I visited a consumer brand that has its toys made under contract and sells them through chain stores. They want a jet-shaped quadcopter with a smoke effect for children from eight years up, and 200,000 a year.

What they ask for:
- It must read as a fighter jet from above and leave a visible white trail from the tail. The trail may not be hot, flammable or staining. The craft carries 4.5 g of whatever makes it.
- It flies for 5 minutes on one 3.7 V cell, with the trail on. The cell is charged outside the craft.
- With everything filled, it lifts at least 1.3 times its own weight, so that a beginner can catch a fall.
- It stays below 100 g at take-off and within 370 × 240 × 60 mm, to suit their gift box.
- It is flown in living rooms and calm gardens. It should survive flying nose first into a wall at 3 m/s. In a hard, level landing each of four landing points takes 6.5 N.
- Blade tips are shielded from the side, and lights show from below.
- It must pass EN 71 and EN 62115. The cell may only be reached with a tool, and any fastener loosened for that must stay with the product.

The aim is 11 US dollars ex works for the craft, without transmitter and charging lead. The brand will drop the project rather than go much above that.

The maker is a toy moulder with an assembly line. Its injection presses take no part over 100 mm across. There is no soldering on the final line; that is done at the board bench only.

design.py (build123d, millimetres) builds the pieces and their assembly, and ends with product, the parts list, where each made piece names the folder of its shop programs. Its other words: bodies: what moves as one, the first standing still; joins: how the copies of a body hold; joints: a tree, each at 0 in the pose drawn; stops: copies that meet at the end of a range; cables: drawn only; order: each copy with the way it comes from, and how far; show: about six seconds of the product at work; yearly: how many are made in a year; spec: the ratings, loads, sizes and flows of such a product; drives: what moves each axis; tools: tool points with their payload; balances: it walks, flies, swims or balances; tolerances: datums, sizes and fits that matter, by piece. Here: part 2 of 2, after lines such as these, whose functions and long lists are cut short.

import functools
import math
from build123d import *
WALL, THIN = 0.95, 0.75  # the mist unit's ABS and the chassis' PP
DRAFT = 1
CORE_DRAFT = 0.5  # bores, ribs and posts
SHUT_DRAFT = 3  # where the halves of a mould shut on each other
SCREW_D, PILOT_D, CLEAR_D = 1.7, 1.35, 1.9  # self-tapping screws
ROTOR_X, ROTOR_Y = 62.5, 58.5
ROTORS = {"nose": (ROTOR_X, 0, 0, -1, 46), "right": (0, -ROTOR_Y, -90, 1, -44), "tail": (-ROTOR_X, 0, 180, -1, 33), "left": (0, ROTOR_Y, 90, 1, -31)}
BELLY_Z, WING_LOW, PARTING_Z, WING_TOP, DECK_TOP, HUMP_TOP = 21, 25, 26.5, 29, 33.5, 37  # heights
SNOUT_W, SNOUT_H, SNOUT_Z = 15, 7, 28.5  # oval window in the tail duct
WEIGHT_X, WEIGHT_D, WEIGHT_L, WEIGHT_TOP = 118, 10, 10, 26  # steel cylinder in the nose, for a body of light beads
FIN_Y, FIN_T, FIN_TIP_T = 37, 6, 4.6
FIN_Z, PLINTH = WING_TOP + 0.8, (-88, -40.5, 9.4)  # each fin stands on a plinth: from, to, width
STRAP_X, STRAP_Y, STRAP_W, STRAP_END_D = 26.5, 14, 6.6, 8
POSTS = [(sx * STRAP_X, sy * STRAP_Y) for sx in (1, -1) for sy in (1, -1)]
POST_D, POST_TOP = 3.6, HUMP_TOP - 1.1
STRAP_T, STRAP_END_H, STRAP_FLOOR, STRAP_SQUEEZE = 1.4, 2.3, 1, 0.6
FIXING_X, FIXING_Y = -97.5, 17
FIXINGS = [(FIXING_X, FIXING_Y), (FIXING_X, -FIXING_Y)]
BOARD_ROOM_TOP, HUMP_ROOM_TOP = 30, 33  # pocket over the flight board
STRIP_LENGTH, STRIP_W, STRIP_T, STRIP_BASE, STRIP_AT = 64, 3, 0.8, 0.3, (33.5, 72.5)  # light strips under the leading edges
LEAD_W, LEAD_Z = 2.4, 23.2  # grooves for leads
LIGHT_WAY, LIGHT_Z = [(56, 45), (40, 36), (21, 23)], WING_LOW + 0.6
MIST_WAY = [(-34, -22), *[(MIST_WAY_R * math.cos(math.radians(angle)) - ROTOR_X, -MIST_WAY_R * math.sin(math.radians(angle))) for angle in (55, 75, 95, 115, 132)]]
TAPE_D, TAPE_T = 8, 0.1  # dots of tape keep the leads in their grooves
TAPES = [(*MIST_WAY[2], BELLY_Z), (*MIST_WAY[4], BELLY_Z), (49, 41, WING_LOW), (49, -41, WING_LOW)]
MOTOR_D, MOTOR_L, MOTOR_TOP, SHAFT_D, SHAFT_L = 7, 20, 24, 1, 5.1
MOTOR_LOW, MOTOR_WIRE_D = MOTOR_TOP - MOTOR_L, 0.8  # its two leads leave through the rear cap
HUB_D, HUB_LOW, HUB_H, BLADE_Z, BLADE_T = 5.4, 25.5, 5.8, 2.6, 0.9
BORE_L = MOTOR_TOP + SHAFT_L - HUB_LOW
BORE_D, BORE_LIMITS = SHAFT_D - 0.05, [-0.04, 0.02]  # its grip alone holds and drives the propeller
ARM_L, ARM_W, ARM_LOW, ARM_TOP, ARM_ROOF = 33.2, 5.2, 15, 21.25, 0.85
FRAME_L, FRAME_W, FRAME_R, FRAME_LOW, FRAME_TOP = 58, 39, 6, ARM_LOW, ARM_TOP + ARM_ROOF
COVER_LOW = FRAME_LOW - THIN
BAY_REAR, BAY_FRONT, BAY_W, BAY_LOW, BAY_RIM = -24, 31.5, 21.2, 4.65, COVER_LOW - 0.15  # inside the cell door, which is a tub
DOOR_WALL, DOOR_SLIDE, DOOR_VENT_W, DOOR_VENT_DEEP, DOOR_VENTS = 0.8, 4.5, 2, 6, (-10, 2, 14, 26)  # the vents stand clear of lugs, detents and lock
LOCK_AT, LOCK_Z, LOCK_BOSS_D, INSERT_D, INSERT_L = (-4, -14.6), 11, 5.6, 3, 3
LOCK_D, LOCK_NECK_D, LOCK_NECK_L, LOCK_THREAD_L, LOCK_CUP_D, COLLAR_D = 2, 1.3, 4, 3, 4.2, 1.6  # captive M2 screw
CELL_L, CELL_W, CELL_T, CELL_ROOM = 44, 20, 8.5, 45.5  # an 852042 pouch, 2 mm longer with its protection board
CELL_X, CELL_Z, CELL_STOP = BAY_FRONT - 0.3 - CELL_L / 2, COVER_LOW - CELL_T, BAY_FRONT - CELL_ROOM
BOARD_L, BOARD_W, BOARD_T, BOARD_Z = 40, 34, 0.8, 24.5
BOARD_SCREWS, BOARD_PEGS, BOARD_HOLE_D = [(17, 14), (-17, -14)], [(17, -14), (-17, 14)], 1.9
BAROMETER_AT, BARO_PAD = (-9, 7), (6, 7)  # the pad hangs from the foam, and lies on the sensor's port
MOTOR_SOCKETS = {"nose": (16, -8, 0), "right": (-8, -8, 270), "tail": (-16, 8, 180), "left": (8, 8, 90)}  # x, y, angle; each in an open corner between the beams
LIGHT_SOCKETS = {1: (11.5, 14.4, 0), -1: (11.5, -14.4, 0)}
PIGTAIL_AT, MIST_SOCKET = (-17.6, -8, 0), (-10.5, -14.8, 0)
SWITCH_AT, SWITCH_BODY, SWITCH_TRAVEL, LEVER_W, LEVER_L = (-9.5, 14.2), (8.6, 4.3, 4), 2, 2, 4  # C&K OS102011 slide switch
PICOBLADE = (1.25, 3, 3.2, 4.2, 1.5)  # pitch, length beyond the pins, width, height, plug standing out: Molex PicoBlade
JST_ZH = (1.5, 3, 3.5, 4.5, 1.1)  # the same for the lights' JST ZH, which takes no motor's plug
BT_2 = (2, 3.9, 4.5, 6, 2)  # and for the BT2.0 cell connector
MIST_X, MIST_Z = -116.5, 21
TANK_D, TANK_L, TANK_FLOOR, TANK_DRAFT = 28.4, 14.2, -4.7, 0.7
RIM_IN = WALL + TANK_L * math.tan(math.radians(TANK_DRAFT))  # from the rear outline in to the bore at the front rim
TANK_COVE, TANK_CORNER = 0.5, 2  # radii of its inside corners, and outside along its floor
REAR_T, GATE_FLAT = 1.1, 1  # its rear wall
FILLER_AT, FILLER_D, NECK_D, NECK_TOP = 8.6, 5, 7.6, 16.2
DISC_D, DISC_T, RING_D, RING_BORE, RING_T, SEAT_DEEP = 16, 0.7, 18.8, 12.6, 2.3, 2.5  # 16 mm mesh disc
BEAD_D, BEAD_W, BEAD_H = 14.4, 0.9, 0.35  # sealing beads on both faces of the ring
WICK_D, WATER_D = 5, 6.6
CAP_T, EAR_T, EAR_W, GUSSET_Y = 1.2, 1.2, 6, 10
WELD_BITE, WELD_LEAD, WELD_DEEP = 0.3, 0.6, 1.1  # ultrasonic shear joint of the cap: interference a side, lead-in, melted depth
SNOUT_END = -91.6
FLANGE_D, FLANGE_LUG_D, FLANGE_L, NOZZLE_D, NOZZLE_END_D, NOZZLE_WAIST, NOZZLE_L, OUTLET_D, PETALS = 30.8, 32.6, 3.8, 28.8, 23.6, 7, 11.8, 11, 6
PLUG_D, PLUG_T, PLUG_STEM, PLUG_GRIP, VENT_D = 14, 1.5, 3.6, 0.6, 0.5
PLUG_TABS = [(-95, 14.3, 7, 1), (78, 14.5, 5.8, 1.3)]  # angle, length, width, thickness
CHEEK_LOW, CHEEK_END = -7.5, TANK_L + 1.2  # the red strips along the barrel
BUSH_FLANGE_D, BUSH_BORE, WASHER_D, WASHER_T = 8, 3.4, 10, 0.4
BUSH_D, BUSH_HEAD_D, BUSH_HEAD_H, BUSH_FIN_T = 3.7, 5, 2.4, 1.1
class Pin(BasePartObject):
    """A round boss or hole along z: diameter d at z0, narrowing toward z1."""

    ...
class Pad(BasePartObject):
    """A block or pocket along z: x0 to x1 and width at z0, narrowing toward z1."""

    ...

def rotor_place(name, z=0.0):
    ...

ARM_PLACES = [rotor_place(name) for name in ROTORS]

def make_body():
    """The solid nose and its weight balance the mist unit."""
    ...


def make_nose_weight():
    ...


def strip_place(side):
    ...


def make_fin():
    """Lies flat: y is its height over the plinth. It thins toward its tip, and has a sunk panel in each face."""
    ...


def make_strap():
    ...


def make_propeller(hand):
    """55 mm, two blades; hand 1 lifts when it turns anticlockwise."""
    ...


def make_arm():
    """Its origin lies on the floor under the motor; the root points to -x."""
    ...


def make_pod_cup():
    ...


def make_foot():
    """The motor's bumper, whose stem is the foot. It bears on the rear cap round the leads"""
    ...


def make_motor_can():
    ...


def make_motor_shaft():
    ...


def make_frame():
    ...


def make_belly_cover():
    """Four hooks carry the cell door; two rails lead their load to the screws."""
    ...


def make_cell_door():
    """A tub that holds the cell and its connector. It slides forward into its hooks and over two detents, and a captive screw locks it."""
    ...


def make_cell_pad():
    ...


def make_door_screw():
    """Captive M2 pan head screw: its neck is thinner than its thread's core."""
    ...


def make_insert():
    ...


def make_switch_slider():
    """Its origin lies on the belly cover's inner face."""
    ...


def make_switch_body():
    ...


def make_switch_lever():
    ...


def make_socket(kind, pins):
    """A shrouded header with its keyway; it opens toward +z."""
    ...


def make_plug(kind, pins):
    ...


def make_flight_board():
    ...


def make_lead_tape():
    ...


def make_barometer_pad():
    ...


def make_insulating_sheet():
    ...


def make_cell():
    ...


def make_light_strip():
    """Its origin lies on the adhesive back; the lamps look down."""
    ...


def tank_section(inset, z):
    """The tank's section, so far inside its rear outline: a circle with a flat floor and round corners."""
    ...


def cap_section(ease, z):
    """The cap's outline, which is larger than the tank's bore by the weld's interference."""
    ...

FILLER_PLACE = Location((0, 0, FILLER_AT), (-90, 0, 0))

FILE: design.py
def make_tank():
    radius, seat = TANK_D / 2, RING_D / 2 + 0.3
    with BuildPart() as tank:
        extrude(tank_section(0, 0), TANK_L, taper=TANK_DRAFT)
        Pin(TANK_D - 0.2, 0, REAR_T, TANK_DRAFT)
        with BuildSketch(Plane.YZ):  # a cove under the floor
            with Locations((TANK_FLOOR, REAR_T)):
                Rectangle(2 * TANK_COVE - 0.1, 2 * TANK_COVE - 0.1)
            with Locations((TANK_FLOOR - TANK_COVE, REAR_T + TANK_COVE)):
                Circle(TANK_COVE + 0.02, mode=Mode.SUBTRACT)
        extrude(amount=radius - TANK_CORNER - 0.6, both=True)
        Pin(2 * (seat + WALL), 0, -SEAT_DEEP)
        Pin(2 * seat, -SEAT_DEEP, 0, mode=Mode.SUBTRACT)  # seat of the 16 mm disc in its ring
        fillet([edge for edge in tank.edges().filter_by_position(Axis.Z, -0.01, 0.01).filter_by(GeomType.CIRCLE) if seat - 0.1 < edge.radius < seat + WALL + 0.1], TANK_COVE)
        with Locations(FILLER_PLACE):
            Pin(NECK_D, radius - 2, NECK_TOP, DRAFT)
        with BuildPart(mode=Mode.SUBTRACT) as room:
            extrude(tank_section(RIM_IN, 0), TANK_L - REAR_T, taper=TANK_DRAFT)
            fillet(room.faces().sort_by(Axis.Z)[-1].edges(), TANK_COVE)
            mirror(about=Plane.XY.offset(TANK_L / 2), mode=Mode.REPLACE)
        extrude(cap_section(0.05, TANK_L), -WELD_LEAD, taper=TANK_DRAFT, mode=Mode.SUBTRACT)  # centres the cap before it is welded
        with Locations(FILLER_PLACE):
            Pin(FILLER_D, radius - 3, NECK_TOP, 0, Mode.SUBTRACT)
            Pin(FILLER_D + 0.6, NECK_TOP, NECK_TOP - 0.4, 40, Mode.SUBTRACT)
        Pin(WATER_D, 0, REAR_T, 0, Mode.SUBTRACT)
        with PolarLocations(0, 3, start_angle=-90):  # ribs hold the wick, and water passes between them
            Pad(WICK_D / 2 - 0.1, WATER_D / 2 + 1, WALL + 0.1, 0, 5, CORE_DRAFT)
        with Locations(Rot(0, 0, -90)):  # notch for the disc's leads, through which condensate drains too
            Pad(seat - TANK_COVE - 0.2, radius + 1, 2.4, -SEAT_DEEP, 0, 0, mode=Mode.SUBTRACT)
            Pad(seat + WALL + 0.3, radius + 1, 2.4, 0, REAR_T, 0, mode=Mode.SUBTRACT)
            Pad(radius - GATE_FLAT, radius + 1, radius, 0, REAR_T, -DRAFT, mode=Mode.SUBTRACT)  # a flat keeps the gate's stub off the nozzle
    return tank.part


EAR_PLACES = [Location((side * FIXING_Y, 0, FIXING_X - MIST_X - TANK_L), (90, 0, 0)) for side in (1, -1)]


def make_tank_cap():
    """Its origin lies on the tank's front rim. Drawn as welded: its skirt has melted into the bore until the ears met the rim."""
    floor = TANK_FLOOR + RIM_IN
    snout, reach = SNOUT_END - MIST_X - TANK_L, FIXING_X - MIST_X - TANK_L
    with BuildPart() as cap:
        extrude(cap_section(0, 0), -WELD_LEAD - WELD_DEEP, taper=TANK_DRAFT)
        extrude(cap_section(-CAP_T, -CAP_T), -CAP_T, taper=-DRAFT, mode=Mode.SUBTRACT)
        for wall, start, end, mode in ((0, 0, snout, Mode.ADD), (WALL + 0.15, -CAP_T, snout - CAP_T, Mode.SUBTRACT)):  # the snout steadies the unit in the foam, and holds water too
            with BuildSketch(Plane.XY.offset(start)):
                with Locations((0, SNOUT_Z - MIST_Z)):
                    SlotOverall(SNOUT_W - 2 * wall, SNOUT_H - 2 * wall)
            extrude(amount=end - start, taper=CORE_DRAFT, mode=mode)
        with Locations((0, (floor - EAR_T) / 2 + 0.7)), PolarLocations(0, 2):  # gussets under the ears
            Pad(GUSSET_Y - EAR_T / 2, GUSSET_Y + EAR_T / 2, -0.6 - floor - EAR_T, 0, reach + 1, CORE_DRAFT)
        with Locations((0, -EAR_T / 2)), PolarLocations(0, 2):
            Pad(FIXING_Y - 9, FIXING_Y + EAR_W / 2, EAR_T, 0, reach + EAR_W / 2, CORE_DRAFT)
        with Locations(*EAR_PLACES):
            Pin(CLEAR_D, 0, EAR_T, 0, Mode.SUBTRACT)
    return cap.part


THROAT_R = NOZZLE_END_D / 2 - WALL
WEB_R = THROAT_R - 0.1 - (NOZZLE_L - 0.6 - SEAT_DEEP) * math.tan(math.radians(SHUT_DRAFT))  # the mould shuts from its rim to the throat


def make_nozzle():
    bore, waist, front, rear = TANK_D / 2 + 0.05, NOZZLE_D / 2 - 0.5, FLANGE_L - SEAT_DEEP, -SEAT_DEEP - 0.6
    with BuildPart() as nozzle:
        with BuildSketch(Plane.XZ):
            Polygon((bore + 0.3, front), (bore, front - 0.3), (bore - 0.03, 0.4 - SEAT_DEEP), (NOZZLE_D / 2 - 1, 0.4 - SEAT_DEEP), (waist - 1, -NOZZLE_WAIST), (THROAT_R - 0.05, 0.6 - NOZZLE_L),
                    (THROAT_R, -NOZZLE_L), (NOZZLE_END_D / 2, -NOZZLE_L), (waist, -NOZZLE_WAIST), (waist + 0.3, -NOZZLE_WAIST), (NOZZLE_D / 2, rear), (FLANGE_D / 2 - 0.15, rear), (FLANGE_D / 2, front), align=None)
        revolve(axis=Axis.Z)
        Pin(2 * WEB_R, -SEAT_DEEP, -SEAT_DEEP - WALL, 5)  # presses the disc's ring, and stops on the seat
        Pin(OUTLET_D, -SEAT_DEEP, -SEAT_DEEP - WALL, -25, Mode.SUBTRACT)
        with BuildPart():  # ribs carry the web, and run out along the cone
            with PolarLocations(0, PETALS):
                Pad(0, waist, WALL + 0.2, 0.5 - NOZZLE_L, -SEAT_DEEP, CORE_DRAFT)
            with BuildSketch(Plane.XZ):
                Polygon((WEB_R - 0.8, -SEAT_DEEP), (WEB_R - 0.7, -NOZZLE_WAIST), (THROAT_R - 0.15, 0.5 - NOZZLE_L), (THROAT_R + 0.6, 0.5 - NOZZLE_L), (waist - 0.5, -NOZZLE_WAIST), (waist - 0.1, -SEAT_DEEP), align=None)
            revolve(axis=Axis.Z, mode=Mode.INTERSECT)
        with PolarLocations(0, PETALS):
            Pad(FLANGE_D / 2 - 0.8, FLANGE_LUG_D / 2, 5.5, front, -SEAT_DEEP, 3)
        with PolarLocations(0, PETALS, 180 / PETALS):  # seams across the band
            Pad(waist + 0.1, NOZZLE_D, 0.9, -NOZZLE_WAIST, rear, DRAFT, mode=Mode.SUBTRACT)
        with BuildPart():  # two cheeks clasp the barrel, and reach under the cap's ears; spilt water runs off between them
            with BuildSketch(Plane.XZ):
                Polygon((bore, front - 0.3), (FLANGE_D / 2 + 0.1, front - 0.3), (FLANGE_D / 2 - 0.05, CHEEK_END), (bore + 0.15, CHEEK_END), align=None)
            revolve(axis=Axis.Z)
            with Locations((0, (CHEEK_LOW - EAR_T) / 2)):
                Pad(-FLANGE_D, FLANGE_D, -EAR_T - CHEEK_LOW, front - 0.3, CHEEK_END, CORE_DRAFT, mode=Mode.INTERSECT)
        for turn in range(0, 360, 360 // PETALS):  # a notch parts two petals
            with BuildSketch(Plane.YZ.rotated((0, 0, turn + 180 // PETALS))):
                Polygon((-2.4, -NOZZLE_L), (2.4, -NOZZLE_L), (0.6, 2.6 - NOZZLE_L), (-0.6, 2.6 - NOZZLE_L), align=None)
            extrude(amount=NOZZLE_D, mode=Mode.SUBTRACT)
    return nozzle.part


def make_disc_ring():
    """Drawn as moulded. Only the beads are squeezed, by 0.25 of the 1.15 mm of rubber on each side of the disc"""
    with BuildPart() as ring:
        Pin(RING_D, -RING_T / 2, RING_T / 2, 0)
        for way in (1, -1):
            with BuildSketch(Plane.XZ):
                Polygon(*[(BEAD_D / 2 + across, way * (RING_T / 2 + up)) for across, up in ((-BEAD_W / 2, 0), (BEAD_W / 2, 0), (BEAD_W / 4, BEAD_H), (-BEAD_W / 4, BEAD_H))][::way], align=None)
            revolve(axis=Axis.Z)
        Pin(RING_BORE, -RING_T / 2, RING_T / 2, 0, Mode.SUBTRACT)
        Pin(DISC_D, -DISC_T / 2, DISC_T / 2, 0, Mode.SUBTRACT)
        with Locations(Rot(0, 0, -90)):  # way for the leads, on the dry side
            Pad(RING_BORE / 2 - 1, RING_D / 2 + 1, 1.2, -DISC_T / 2, -RING_T, 0, mode=Mode.SUBTRACT)
    return ring.part


def make_mist_disc():
    """A steel plate with a domed mesh, and a piezo ring on its dry side."""
    with BuildPart() as disc:
        Pin(DISC_D, -DISC_T / 2, DISC_T / 2, 0)
        Pin(8, -DISC_T / 2, DISC_T / 2 - 0.15, 0, Mode.SUBTRACT)
        Pin(4, DISC_T / 2 - 0.15, -0.2, 60)
    return disc.part


def make_wick():
    """Cut 0.6 mm over length, so that the cap keeps it lightly on the disc."""
    with BuildPart() as wick:
        Pin(WICK_D, (DISC_T - SEAT_DEEP) / 2, TANK_L - CAP_T + 0.6, 0)
    return wick.part


def make_filler_plug():
    with BuildPart() as plug:
        Pin(PLUG_D, 0, PLUG_T, 0)
        fillet(plug.edges().group_by(Axis.Z)[-1], 0.5)
        for angle, length, width, thick in PLUG_TABS:
            with Locations(Rot(0, 0, angle)):
                Pad(0, length, width, 0, thick, 0, 2.4)
        Pin(FILLER_D + PLUG_GRIP, 0, -PLUG_STEM + 0.8, 0)
        Pin(FILLER_D + PLUG_GRIP, -PLUG_STEM + 0.8, -PLUG_STEM, 35)
        Pin(2.4, -PLUG_STEM, PLUG_T - 0.8, 3, Mode.SUBTRACT)
        Pin(VENT_D, 0, PLUG_T, 0, Mode.SUBTRACT)  # lets air in, and is too fine to let water out
    return plug.part


def make_tail_bush():
    """Its origin lies on the ear that is screwed to it from below. Two fins key it in the foam, and spread the pull of the mist unit."""
    top = DECK_TOP - MIST_Z
    with BuildPart() as bush:
        Pin(BUSH_D, top, 0)
        Pad(-BUSH_FIN_T / 2, BUSH_FIN_T / 2, BUSH_FLANGE_D - 0.4, top, 0, CORE_DRAFT)
        Pin(BUSH_HEAD_D, top, top - BUSH_HEAD_H)
        Pin(BUSH_FLANGE_D, top, top - WALL, 3)
        Pin(BUSH_BORE, top, top - BUSH_HEAD_H + THIN, mode=Mode.SUBTRACT)
        for end in (0, top):
            Pin(PILOT_D + 0.05, end, top / 2, mode=Mode.SUBTRACT)
    return bush.part


def make_washer():
    with BuildPart() as washer:
        Pin(WASHER_D, 0, WASHER_T, 0)
        Pin(CLEAR_D, 0, WASHER_T, 0, Mode.SUBTRACT)
    return washer.part


def make_screw(length):
    """Pan head tapping screw with a cross recess."""
    with BuildPart() as screw:
        Pin(3.2, 0, 1.4, 0)
        fillet(screw.edges().group_by(Axis.Z)[-1], 0.6)
        Pin(SCREW_D, 0, 1.36 - length, 0)
        Pin(SCREW_D, 1.36 - length, -length, 27)
        with PolarLocations(0, 2, angular_range=180):
            Pad(-0.9, 0.9, 0.45, 1.4, 0.6, 8, mode=Mode.SUBTRACT)
    return screw.part


# ---- Places
def under_board(x, y, angle):
    return Location((x, y, BOARD_Z), (180, 0, -angle))


def mist_place(z=0.0):
    return Plane((MIST_X + z, 0, MIST_Z), x_dir=(0, 1, 0), z_dir=(1, 0, 0)).location


MOTOR_PLUG_PLACES = [under_board(*at) for at in MOTOR_SOCKETS.values()]
LIGHT_PLUG_PLACES = [under_board(*at) for at in LIGHT_SOCKETS.values()]
LEVER_X = SWITCH_AT[0] - SWITCH_TRAVEL / 2
CELL_PLUG_PLACE = Plane((BAY_REAR + 3.6, (BT_2[3] + BT_2[4]) / 2, BAY_LOW + BT_2[2] / 2), x_dir=(1, 0, 0), z_dir=(0, -1, 0)).location  # the pair lies behind the cell
ANTENNA_AT = (10, -11.4)
HANDED = {hand: [name for name in ROTORS if ROTORS[name][3] == hand] for hand in (1, -1)}


def propeller_place(name):
    x, y, _, _, angle = ROTORS[name]
    return Location((x, y, HUB_LOW), (0, 0, angle))


# ---- Leads
def cable(d, colour, points):
    """A wire on the craft's frame; at its ends it runs along the first and the last stretch."""
    ways = [(Vector(b) - Vector(p)).normalized() + (Vector(p) - Vector(a)).normalized() for a, p, b in zip(points, points[1:], points[2:])]
    ways = [Vector(points[1]) - Vector(points[0]), *ways, Vector(points[-1]) - Vector(points[-2])]
    stops = [(p, w) for k, (p, w) in enumerate(zip(points, ways)) if k not in (1, len(points) - 2)]
    return {"d": d, "finish": f"{colour} plastic", "through": [["frame", [round(v, 2) for v in p], [round(v, 3) for v in w.normalized()]] for p, w in stops]}


def plug_pins(place, kind, count):
    """For each contact, where its wire leaves the plug."""
    return [[(place * Pos((k - (count - 1) / 2) * kind[0], 0, kind[3] + kind[4] + out)).position for out in (0, 1)] for k in range(count)]


def lead(d, colours, place, kind, way):
    """Wires side by side from a plug along a way. The colours count from pin 1, the plus; None leaves a contact empty."""
    way = [Vector(p) for p in way]
    runs = [b - a for a, b in zip(way, way[1:])]
    sides = [Vector(-(a + b).Y, (a + b).X, 0).normalized() for a, b in zip(runs[:1] + runs, runs + runs[-1:])]
    starts = sorted([wire for wire in zip(plug_pins(place, kind, len(colours)), colours) if wire[1]], key=lambda wire: wire[0][0].dot(sides[0]))
    return [cable(d, colour, [*start, *[p + side * (k - (len(starts) - 1) / 2) * (d + 0.05) for p, side in zip(way, sides)]]) for k, (start, colour) in enumerate(starts)]


WIRE_Z = FRAME_LOW + 1.8


def motor_lead(name):
    """From its plug under a beam into the arm, down beside the can, and in a loop through the foot into the rear cap."""
    x, y, _ = (rotor_place(name).inverse() * Pos(MOTOR_SOCKETS[name][:2])).position
    under, rim = FRAME_LOW + 0.65, -MOTOR_D / 2 - 0.8
    way = [(x + 0.2, y + 3.2, under), (x + 1.4, y + 6.2, under), (x + 6, 0, under + 0.2), (3 - ARM_L, 0, WIRE_Z), (-9, 0, WIRE_Z + 0.6), (rim - 0.9, 0, WIRE_Z - 0.6), (rim - 0.05, 0, ARM_LOW - 2),
           (rim, 0, MOTOR_LOW + 0.3), (rim + 0.65, 0, MOTOR_LOW - 1.6), (rim / 2, 0, MOTOR_LOW - 2.25), (-0.65, 0, MOTOR_LOW - 1.6), (-0.02, 0, MOTOR_LOW - 0.4), (0, 0, MOTOR_LOW)]
    colours = ("white", "black") if ROTORS[name][3] > 0 else ("red", "blue")
    return lead(MOTOR_WIRE_D, colours, under_board(*MOTOR_SOCKETS[name]), PICOBLADE, [(rotor_place(name) * Pos(p)).position for p in way])


def light_lead(side):
    strip_end = [(strip_place(side) * Pos(-STRIP_LENGTH / 2 - back, 0, -STRIP_BASE)).position for back in (1, 0)]
    way = [(14.5, 14.8, WIRE_Z - 0.4), (19.5, 16, WIRE_Z), (21.2, 20.5, WIRE_Z + 0.3), (26, 26.4, LEAD_Z - 1.2), (*LIGHT_WAY[1], LIGHT_Z - 0.3), (*TAPES[2][:2], LIGHT_Z - 0.3), (55, 44.8, LIGHT_Z - 0.5)]
    return lead(0.5, ("red", "black"), under_board(*LIGHT_SOCKETS[side]), JST_ZH, [(x, side * y, z) for x, y, z in way] + strip_end)


def cell_leads():
    """The board's pigtail and the cell's own lead, each some 30 mm long, so that the connector is handled outside the craft."""
    (x, y, z), end = CELL_PLUG_PLACE.position, CELL_X - CELL_L / 2
    wires = []
    for side, colour in ((-1, "red"), (1, "black")):
        pin, hole = x + side * BT_2[0] / 2, (PIGTAIL_AT[0] + side * BT_2[0] / 2, PIGTAIL_AT[1])
        wires.append(cable(1.3, colour, [(*hole, BOARD_Z), (*hole, BOARD_Z - 1), (pin + 1.6, hole[1], z + 12.5), (pin + 0.4, hole[1] + 1.4, z + 9), (pin, -2.5, z + 7.5), (pin, y + 0.5, z + 7.6),
                                         (pin, y + 3.3, z + 6.6), (pin, y + 4.4, z + 3.9), (pin, y + 3.1, z + 1.1), (pin, y + 1, z), (pin, y, z)]))
        run, high = end - 4.6 + side * 0.8, z + 5.6
        wires.append(cable(1.3, colour, [(pin, -y, z), (pin, -y - 1, z), (pin + 0.5, -y - 3.2, z + 0.7), ((pin + run) / 2, -y - 4.6, (z + high) / 2), (run - 0.5, -y - 3.2, high - 0.7), (run, -y, high),
                                         (run, 1, high), (run + 1.3, 4.6 - side * 0.6, high), (end - 1, 5.6 - side * 0.8, high), (end, 5.6 - side * 0.8, high)]))
    return wires


def all_leads():
    mist_way = [(-14, -15, WIRE_Z - 0.3), (-19, -16, WIRE_Z), (-21, -19.8, WIRE_Z), (-25, -22, 18.5), *[(*p, LEAD_Z - 1) for p in MIST_WAY[:-1]], (*MIST_WAY[-1], LEAD_Z - 2.5), (-93, -14, 17.5), (-103, -4, 15.4)]
    disc_way = [(-110.5, -0.4, 13), (MIST_X + 2.5, 0, 9.6), (MIST_X, 0, 8.6), (MIST_X - 1.9, 0, 11), (MIST_X - 2.1, 0, 14), (MIST_X - 1.6, 0, 16)]
    top = BOARD_Z + BOARD_T
    antenna = [(*ANTENNA_AT, top), (*ANTENNA_AT, top + 1), (ANTENNA_AT[0] + 3, ANTENNA_AT[1] + 2, top + 3.5), (18, -5, top + 4.3), (18.5, 11, top + 4.3), (18.5, 12, top + 4.3)]
    return [*[wire for name in ROTORS for wire in motor_lead(name)], *light_lead(1), *light_lead(-1),
            *lead(0.5, ("red", None, "black"), under_board(*MIST_SOCKET), PICOBLADE, mist_way + disc_way),
            *cell_leads(), cable(0.6, "white", antenna)]


if __name__ == "__main__":
    fin, strap, arm, cup, foot, can, shaft = make_fin(), make_strap(), make_arm(), make_pod_cup(), make_foot(), make_motor_can(), make_motor_shaft()
    anticlockwise, clockwise, strip, bush = make_propeller(1), make_propeller(-1), make_light_strip(), make_tail_bush()
    socket, plug, light_socket, light_plug = make_socket(PICOBLADE, 2), make_plug(PICOBLADE, 2), make_socket(JST_ZH, 2), make_plug(JST_ZH, 2)
    screw, short_screw, tape = make_screw(6), make_screw(5), make_lead_tape()
    assembly = Compound(children=[
        Location((0, 0, 0)) * make_body(),  # Body-1
        *[Location((0, side * FIN_Y, FIN_Z), (90, 0, 0)) * fin for side in (1, -1)],  # Fin
        *[strip_place(side) * strip for side in (1, -1)],  # Light strip
        *[Location((x, y, z - TAPE_T)) * tape for x, y, z in TAPES],  # Lead tape
        Location((WEIGHT_X, 0, WEIGHT_TOP - WEIGHT_L)) * make_nose_weight(),  # Nose weight-1
        Location((0, 0, 0)) * make_frame(),  # Frame-1
        *[Location((x, 0, POST_TOP), (0, 0, turn)) * strap for x, turn in ((STRAP_X, 0), (-STRAP_X, 180))],  # Strap
        *[Location((x, y, POST_TOP + STRAP_FLOOR)) * screw for x, y in POSTS],  # Screw
        *[place * arm for place in ARM_PLACES],  # Arm
        *[place * cup for place in ARM_PLACES],  # Pod cup
        *[place * foot for place in ARM_PLACES],  # Foot
        *[rotor_place(name, MOTOR_TOP) * can for name in ROTORS],  # Motor can
        *[rotor_place(name, MOTOR_TOP) * shaft for name in ROTORS],  # Motor shaft
        *[propeller_place(name) * clockwise for name in HANDED[-1]],  # Clockwise propeller
        *[propeller_place(name) * anticlockwise for name in HANDED[1]],  # Anticlockwise propeller
        Location((0, 0, BOARD_Z)) * make_flight_board(),  # Flight board-1
        *[Location((x, y, BOARD_Z + BOARD_T)) * short_screw for x, y in BOARD_SCREWS],  # Short screw
        Location((*BAROMETER_AT, HUMP_ROOM_TOP - BARO_PAD[1])) * make_barometer_pad(),  # Barometer pad-1
        *[place * socket for place in MOTOR_PLUG_PLACES],  # Socket
        *[place * plug for place in MOTOR_PLUG_PLACES],  # Plug
        *[place * light_socket for place in LIGHT_PLUG_PLACES],  # Light socket
        *[place * light_plug for place in LIGHT_PLUG_PLACES],  # Light plug
        under_board(*MIST_SOCKET) * make_socket(PICOBLADE, 3),  # Mist socket-1
        under_board(*MIST_SOCKET) * make_plug(PICOBLADE, 3),  # Mist plug-1
        CELL_PLUG_PLACE * make_socket(BT_2, 2),  # Cell socket-1
        CELL_PLUG_PLACE * make_plug(BT_2, 2),  # Cell plug-1
        under_board(*SWITCH_AT, 0) * make_switch_body(),  # Switch body-1
        under_board(LEVER_X, SWITCH_AT[1], 0) * make_switch_lever(),  # Switch lever-1
        Location((LEVER_X, SWITCH_AT[1], FRAME_LOW)) * make_switch_slider(),  # Switch slider-1
        Location((0, 0, 0)) * make_belly_cover(),  # Belly cover-1
        *[Location((x, y, COVER_LOW), (180, 0, 0)) * short_screw for x, y in POSTS],  # Short screw
        Location((0, 0, FRAME_LOW)) * make_insulating_sheet(),  # Insulating sheet-1
        Location((CELL_X, 0, CELL_Z)) * make_cell(),  # Cell-1
        Location((0, 0, 0)) * make_cell_door(),  # Cell door-1
        Location((CELL_X, 0, BAY_LOW)) * make_cell_pad(),  # Cell pad-1
        Location((*LOCK_AT, LOCK_Z), (180, 0, 0)) * make_insert(),  # Insert-1
        Location((*LOCK_AT, LOCK_Z - LOCK_NECK_L), (180, 0, 0)) * make_door_screw(),  # Door screw-1
        mist_place() * make_tank(),  # Tank-1
        mist_place() * make_wick(),  # Wick-1
        mist_place(TANK_L) * make_tank_cap(),  # Tank cap-1
        mist_place(-SEAT_DEEP / 2) * make_disc_ring(),  # Disc ring-1
        mist_place(-SEAT_DEEP / 2) * make_mist_disc(),  # Mist disc-1
        mist_place() * make_nozzle(),  # Nozzle-1
        Location((MIST_X + FILLER_AT, 0, MIST_Z + NECK_TOP)) * make_filler_plug(),  # Filler plug-1
        *[Location((x, y, MIST_Z)) * bush for x, y in FIXINGS],  # Tail bush
        Location((*FIXINGS[0], DECK_TOP)) * make_washer(),  # Washer-1
        *[Location((x, y, MIST_Z - EAR_T), (180, 0, 0)) * screw for x, y in FIXINGS],  # Screw
        Location((*FIXINGS[0], DECK_TOP + WASHER_T)) * screw,  # Washer screw-1
    ])


def made(folder, material, finish):
    return {"folder": folder, "material": material, "finish": finish}


def bought(name, material, finish, grams):
    return {"bought": name, "material": material, "finish": finish, "grams": grams}


def copies(name, first, last):
    return [f"{name}-{k}" for k in range(first, last + 1)]


def put(names, way=None, travel=12):
    return {"put": [names] if isinstance(names, str) else names, **({"from": way, "travel": travel} if way else {})}


UP, DOWN, AHEAD, BEHIND = [0, 0, 1], [0, 0, -1], [1, 0, 0], [-1, 0, 0]
BLACK, FOAM_BLACK, RED = "#1d1d1f plastic", "#28282a plastic", "#c22b33 plastic"
MOTOR = "coreless motor 7 x 20, 3.7 V 9 W, 50000 rpm unloaded, 1 mm shaft"
SWITCH = "slide switch OS102011, 12 V 0.1 A"
NUMBER = {name: k for k, name in enumerate(ROTORS, 1)}
PROPELLER = {name: f"{word} propeller-{k}" for hand, word in ((1, "Anticlockwise"), (-1, "Clockwise")) for k, name in enumerate(HANDED[hand], 1)}
BOARD_PARTS = [*copies("Socket", 1, 4), *copies("Light socket", 1, 2), "Mist socket-1"]


def spin(lift, pitch=0, roll=0, yaw=0):
    return {f"{name} rotor": 360 * hand * (lift + pitch * x / ROTOR_X + roll * y / ROTOR_Y + yaw * hand) for name, (x, y, _, hand, _) in ROTORS.items()}


product = {
    "name": "Jet-shaped foam quadcopter with mist",
    "yearly": 200000,
    "pieces": {
        "Body": made("body", "foam", FOAM_BLACK),
        "Fin": made("fin", "foam", FOAM_BLACK),
        # The chassis is PP, as on most small ducted quadcopters: it bends in a crash. Catches and screws hold its pieces, and the press fits only centre them.
        "Frame": made("frame", "PP", BLACK),

        "Strap": made("strap", "PP", BLACK),
        "Arm": made("arm", "PP", BLACK),
        "Pod cup": made("pod_cup", "PP", BLACK),
        "Foot": made("foot", "rubber NR", "black rubber"),
        "Clockwise propeller": made("clockwise_propeller", "PP", BLACK),
        "Anticlockwise propeller": made("anticlockwise_propeller", "PP", BLACK),
        "Flight board": made("flight_board", "FR4", "blue plastic"),
        "Barometer pad": made("barometer_pad", "foam", FOAM_BLACK),
        "Switch slider": made("switch_slider", "PP", BLACK),
        "Belly cover": made("belly_cover", "PP", BLACK),
        "Insulating sheet": made("insulating_sheet", "PET", "white plastic"),
        "Lead tape": made("lead_tape", "PET", BLACK),
        "Cell door": made("cell_door", "PP", BLACK),
        "Cell pad": made("cell_pad", "foam", FOAM_BLACK),
        "Tank": made("tank", "ABS", BLACK),
        "Tank cap": made("tank_cap", "ABS", RED),
        "Disc ring": made("disc_ring", "silicone", "white plastic"),
        "Nozzle": made("nozzle", "ABS", RED),
        "Filler plug": made("filler_plug", "silicone", "#d5303a plastic"),
        "Tail bush": made("tail_bush", "PP", BLACK),
        "Motor can": bought(MOTOR, "steel", "nickel", 3.1),
        "Motor shaft": bought(MOTOR, "steel", "steel", 0.15),
        "Cell": bought("lithium-polymer cell 852042, 3.7 V 500 mAh 25 C, with protection board and thermistor, 44 mm overall", "aluminium", "aluminium", 13),
        "Light strip": bought("flexible LED strip 64 x 3, 3.7 V 0.2 W, self-adhesive", "PET", "white plastic", 0.15),
        "Mist disc": bought("piezo mesh atomizer disc 16 mm, 108 kHz 1 W, 5 micron holes", "stainless steel 304", "stainless steel", 0.6),
        "Wick": bought("cotton humidifier wick 5 mm", "felt", "white felt", 0.06),
        "Socket": bought("PicoBlade 53047 header, 2 pins, 2.5 A", "PA6", "white plastic", 0.06),
        "Mist socket": bought("PicoBlade 53047 header, 3 pins, 2 A", "PA6", "white plastic", 0.08),
        "Plug": bought("PicoBlade 51021 plug, 2 pins, 2.5 A", "PA6", "white plastic", 0.04),
        "Mist plug": bought("PicoBlade 51021 plug, 3 pins, 2 A", "PA6", BLACK, 0.05),
        "Light socket": bought("JST ZH header B2B-ZR, 2 pins, 1 A", "PA6", "white plastic", 0.07),
        "Light plug": bought("JST ZH plug ZHR-2, 2 pins, 1 A", "PA6", "white plastic", 0.04),
        "Cell socket": bought("BT2.0 socket on a pigtail, 9 A, 15 A in bursts", "PA6", "white plastic", 0.27),
        "Cell plug": bought("BT2.0 plug, 9 A, 15 A in bursts", "PA6", "white plastic", 0.3),
        "Switch body": bought(SWITCH, "steel", "nickel", 0.3),
        "Switch lever": bought(SWITCH, "PA6", BLACK, 0.05),
        "Screw": {"bought": "TAPPING 1.7x6", "finish": "blackened steel"},
        "Short screw": {"bought": "TAPPING 1.7x5", "finish": "blackened steel"},
        "Washer screw": {"bought": "TAPPING 1.7x6", "finish": "zinc steel"},
        "Door screw": {"bought": "captive pan head screw M2 x 7, necked", "material": "steel", "finish": "blackened steel",
                       "threads": [{"male": True, "d": LOCK_D, "pitch": 0.4, "from": [0, 0, -LOCK_NECK_L], "to": [0, 0, -LOCK_NECK_L - LOCK_THREAD_L]}]},
        "Insert": {"bought": "INSERT M2x3"},
        "Washer": bought("wide washer 1.9 x 10 x 0.4", "steel", "zinc steel", 0.24),
        "Nose weight": bought("steel cylinder 10 x 10, zinc plated", "steel", "zinc steel", 6.1),
    },
    "bodies": {"frame": [], **{f"{name} rotor": [f"Motor shaft-{k}", PROPELLER[name]] for name, k in NUMBER.items()}, "switch": ["Switch lever-1", "Switch slider-1"]},
    "joins": [
        *[[piece, "Body-1", "glue"] for piece in (*copies("Fin", 1, 2), *copies("Light strip", 1, 2), *copies("Lead tape", 1, 4))],
        *[join for name, k in NUMBER.items() for join in ([f"Arm-{k}", "Frame-1", "snap"], [f"Motor can-{k}", f"Arm-{k}", "press"], [f"Pod cup-{k}", f"Arm-{k}", "snap"], [PROPELLER[name], f"Motor shaft-{k}", "press"])],
        *[[piece, "Flight board-1", "solder"] for piece in (*BOARD_PARTS, "Switch body-1")],
        *[[plug, socket, "press"] for plug, socket in zip([*copies("Plug", 1, 4), *copies("Light plug", 1, 2), "Mist plug-1", "Cell plug-1"], [*BOARD_PARTS, "Cell socket-1"])],
        ["Cell socket-1", "Cell door-1", "rests"],
        ["Cell pad-1", "Cell-1", "glue"],
        ["Cell door-1", "Belly cover-1", "snap"],
        ["Insert-1", "Belly cover-1", "press"],
        ["Switch slider-1", "Switch lever-1", "press"],
        ["Barometer pad-1", "Body-1", "glue"],
        ["Nose weight-1", "Body-1", "glue"],
        ["Tank cap-1", "Tank-1", "weld"],  # ultrasonic
        ["Nozzle-1", "Tank-1", "glue"],  # a worn disc is changed with the whole mist unit
        ["Wick-1", "Tank-1", "press"],
        ["Filler plug-1", "Tank-1", "press"],
    ],
    "joints": [
        *[{"name": f"{name} rotor", "type": "hinge", "on": "frame", "moves": f"{name} rotor", "at": [x, y, MOTOR_TOP], "axis": UP} for name, (x, y, *_) in ROTORS.items()],
        {"name": "power", "type": "slide", "on": "frame", "moves": "switch", "at": [LEVER_X, SWITCH_AT[1], BOARD_Z - SWITCH_BODY[2]], "axis": AHEAD, "range": [0, SWITCH_TRAVEL]},
    ],
    "stops": [{"joint": "power", "at": end, "between": ["Switch lever-1", "Switch body-1"]} for end in (0, SWITCH_TRAVEL)],
    # Direct drive: about 1 mN m, 27,000 rpm and 21 gf a rotor in the hover; 1.7 mN m, 35,000 rpm and 34 gf at full power.
    # The centre of gravity lies 2.5 mm ahead of the rotor cross when dry, and 3.5 mm behind it with a full tank, when the tail rotor hovers at 23.5 gf and 1.2 mN m.
    # Each propeller blows through the vents of its pod, along the motor's can.
    "drives": [{"joint": f"{name} rotor", "by": [f"Motor can-{k}", f"Motor shaft-{k}"], "rated": 0.001, "peak": 0.0017, "speed": 35000 * 6, "brake": False} for name, k in NUMBER.items()],
    "tools": [{"on": "Tank-1", "at": [MIST_X + TANK_L / 2, 0, MIST_Z], "payload_kg": 0.0045}],
    "balances": True,
    # Rails: VBAT, 3.4 to 4.2 V from the cell (12.5 A at most) through its BT2.0 plug and the pigtail on J1: 5.3 A in the hover, 10.5 A in a burst.
    #        +3V3, 40 mA from the regulator U5 behind the power switch SW1: controller U1, radio U2, gyro U3, barometer U4, amplifier U6.
    # Motors, 2.5 A each at most: nose Q1 and J2, right Q2 and J3, tail Q3 and J4, left Q4 and J5, each by two wires in its arm.
    #        U1 reads the whole current at the shunt R15 through the amplifier U6, 0.1 V an ampere, and stops them when a rotor is blocked.
    # Light strips, 55 mA each: fuse F1, Q5, J7 and J8, whose plugs fit no other socket.
    # Mist disc, 0.39 A from the cell: fuse F2, Q6 and the tapped inductor L1, then 85 V from peak to peak at 108 kHz by J6 and two wires round the tail duct.
    # Stop: with SW1 off the controller is dead, and resistors hold the gates of motors, lights and mist low.
    "cables": all_leads(),
    "order": [
        put("Frame-1"),
        {"group": "flight board", "steps": [put("Flight board-1"), put(BOARD_PARTS, DOWN), put(["Switch body-1", "Switch lever-1"], DOWN)]},
        put("@flight board", UP, 28),
        put(copies("Short screw", 1, 2), UP, 20),
        put("Switch slider-1", DOWN),
        *[step for name, k in NUMBER.items() for step in (
            {"group": f"pod {k}", "steps": [put(f"Arm-{k}"), put([f"Motor can-{k}", f"Motor shaft-{k}"], DOWN, 26), put(f"Foot-{k}", DOWN), put(f"Pod cup-{k}", DOWN, 16)]},
            put(f"@pod {k}", [ROTORS[name][0] / ROTOR_X, ROTORS[name][1] / ROTOR_Y, 0], 14), put(f"Plug-{k}", DOWN))],
        {"group": "foam", "steps": [put("Body-1"), put(copies("Fin", 1, 2), UP), put(copies("Light strip", 1, 2), DOWN), put("Barometer pad-1", DOWN, 16), put("Nose weight-1", DOWN, 20)]},
        put("@foam", UP, 35),
        put(copies("Strap", 1, 2), UP),
        put(copies("Screw", 1, 4), UP),
        {"group": "mist unit", "steps": [
            put("Tank-1"), put("Wick-1", AHEAD, 18), put("Tank cap-1", AHEAD),
            {"group": "ringed disc", "steps": [put("Disc ring-1"), put("Mist disc-1", BEHIND)]}, put("@ringed disc", BEHIND),
            put("Nozzle-1", BEHIND, 22), put("Filler plug-1", UP)]},
        put("@mist unit", BEHIND, 28),
        put(copies("Tail bush", 1, 2), UP, 18),
        put(copies("Screw", 5, 6), DOWN, 16),
        put("Washer-1", UP),
        put("Washer screw-1", UP),
        put(["Mist plug-1", *copies("Light plug", 1, 2)], DOWN),
        put(copies("Lead tape", 1, 4), DOWN),
        {"group": "belly", "steps": [put("Belly cover-1"), put("Insert-1", DOWN), put("Insulating sheet-1", UP)]},
        put("@belly", DOWN, 18),
        put(copies("Short screw", 3, 6), DOWN, 18),
        {"group": "cell in its door", "steps": [
            put("Cell door-1"), {"group": "padded cell", "steps": [put("Cell-1"), put("Cell pad-1", DOWN)]}, put("@padded cell", UP),
            {"group": "cell connector", "steps": [put("Cell socket-1"), put("Cell plug-1", [0, -1, 0])]}, put("@cell connector", UP)]},
        {"put": ["@cell in its door"], "path": [[-DOOR_SLIDE, 0, 0], [0, 0, -15]]},
        put("Door screw-1", DOWN),  # its thread cuts its way through the collar, once
        put(list(PROPELLER.values()), UP, 18),
    ],
    "show": [{"move": {"power": SWITCH_TRAVEL}, "seconds": 0.4}, {"light": True, "seconds": 0.4}, {"move": spin(2), "seconds": 1.2, "steady": True}, {"move": spin(6, pitch=-1), "seconds": 1.3, "steady": True},
             {"move": spin(10, pitch=-1, roll=1), "seconds": 1.3, "steady": True}, {"move": spin(14, pitch=-1, roll=1, yaw=1), "seconds": 1.4, "steady": True}],
    "tolerances": {f"{word} propeller": {"features": [{"at": [0, 0, BORE_L / 2], "d": BORE_D, "size": BORE_LIMITS}]} for word in ("Clockwise", "Anticlockwise")},
    "spec": {"grams": 76, "size": [329, 217, 51], "volts": 3.7, "watts": 19.5, "run_hours": 0.085,
             # A hard landing loads each foot until the belly meets the floor
             "loads": [{"on": f"Arm-{k}", "newtons": 6.5, "way": UP, "at": [*ROTORS[name][:2], MOTOR_TOP]} for name, k in NUMBER.items()]},
}
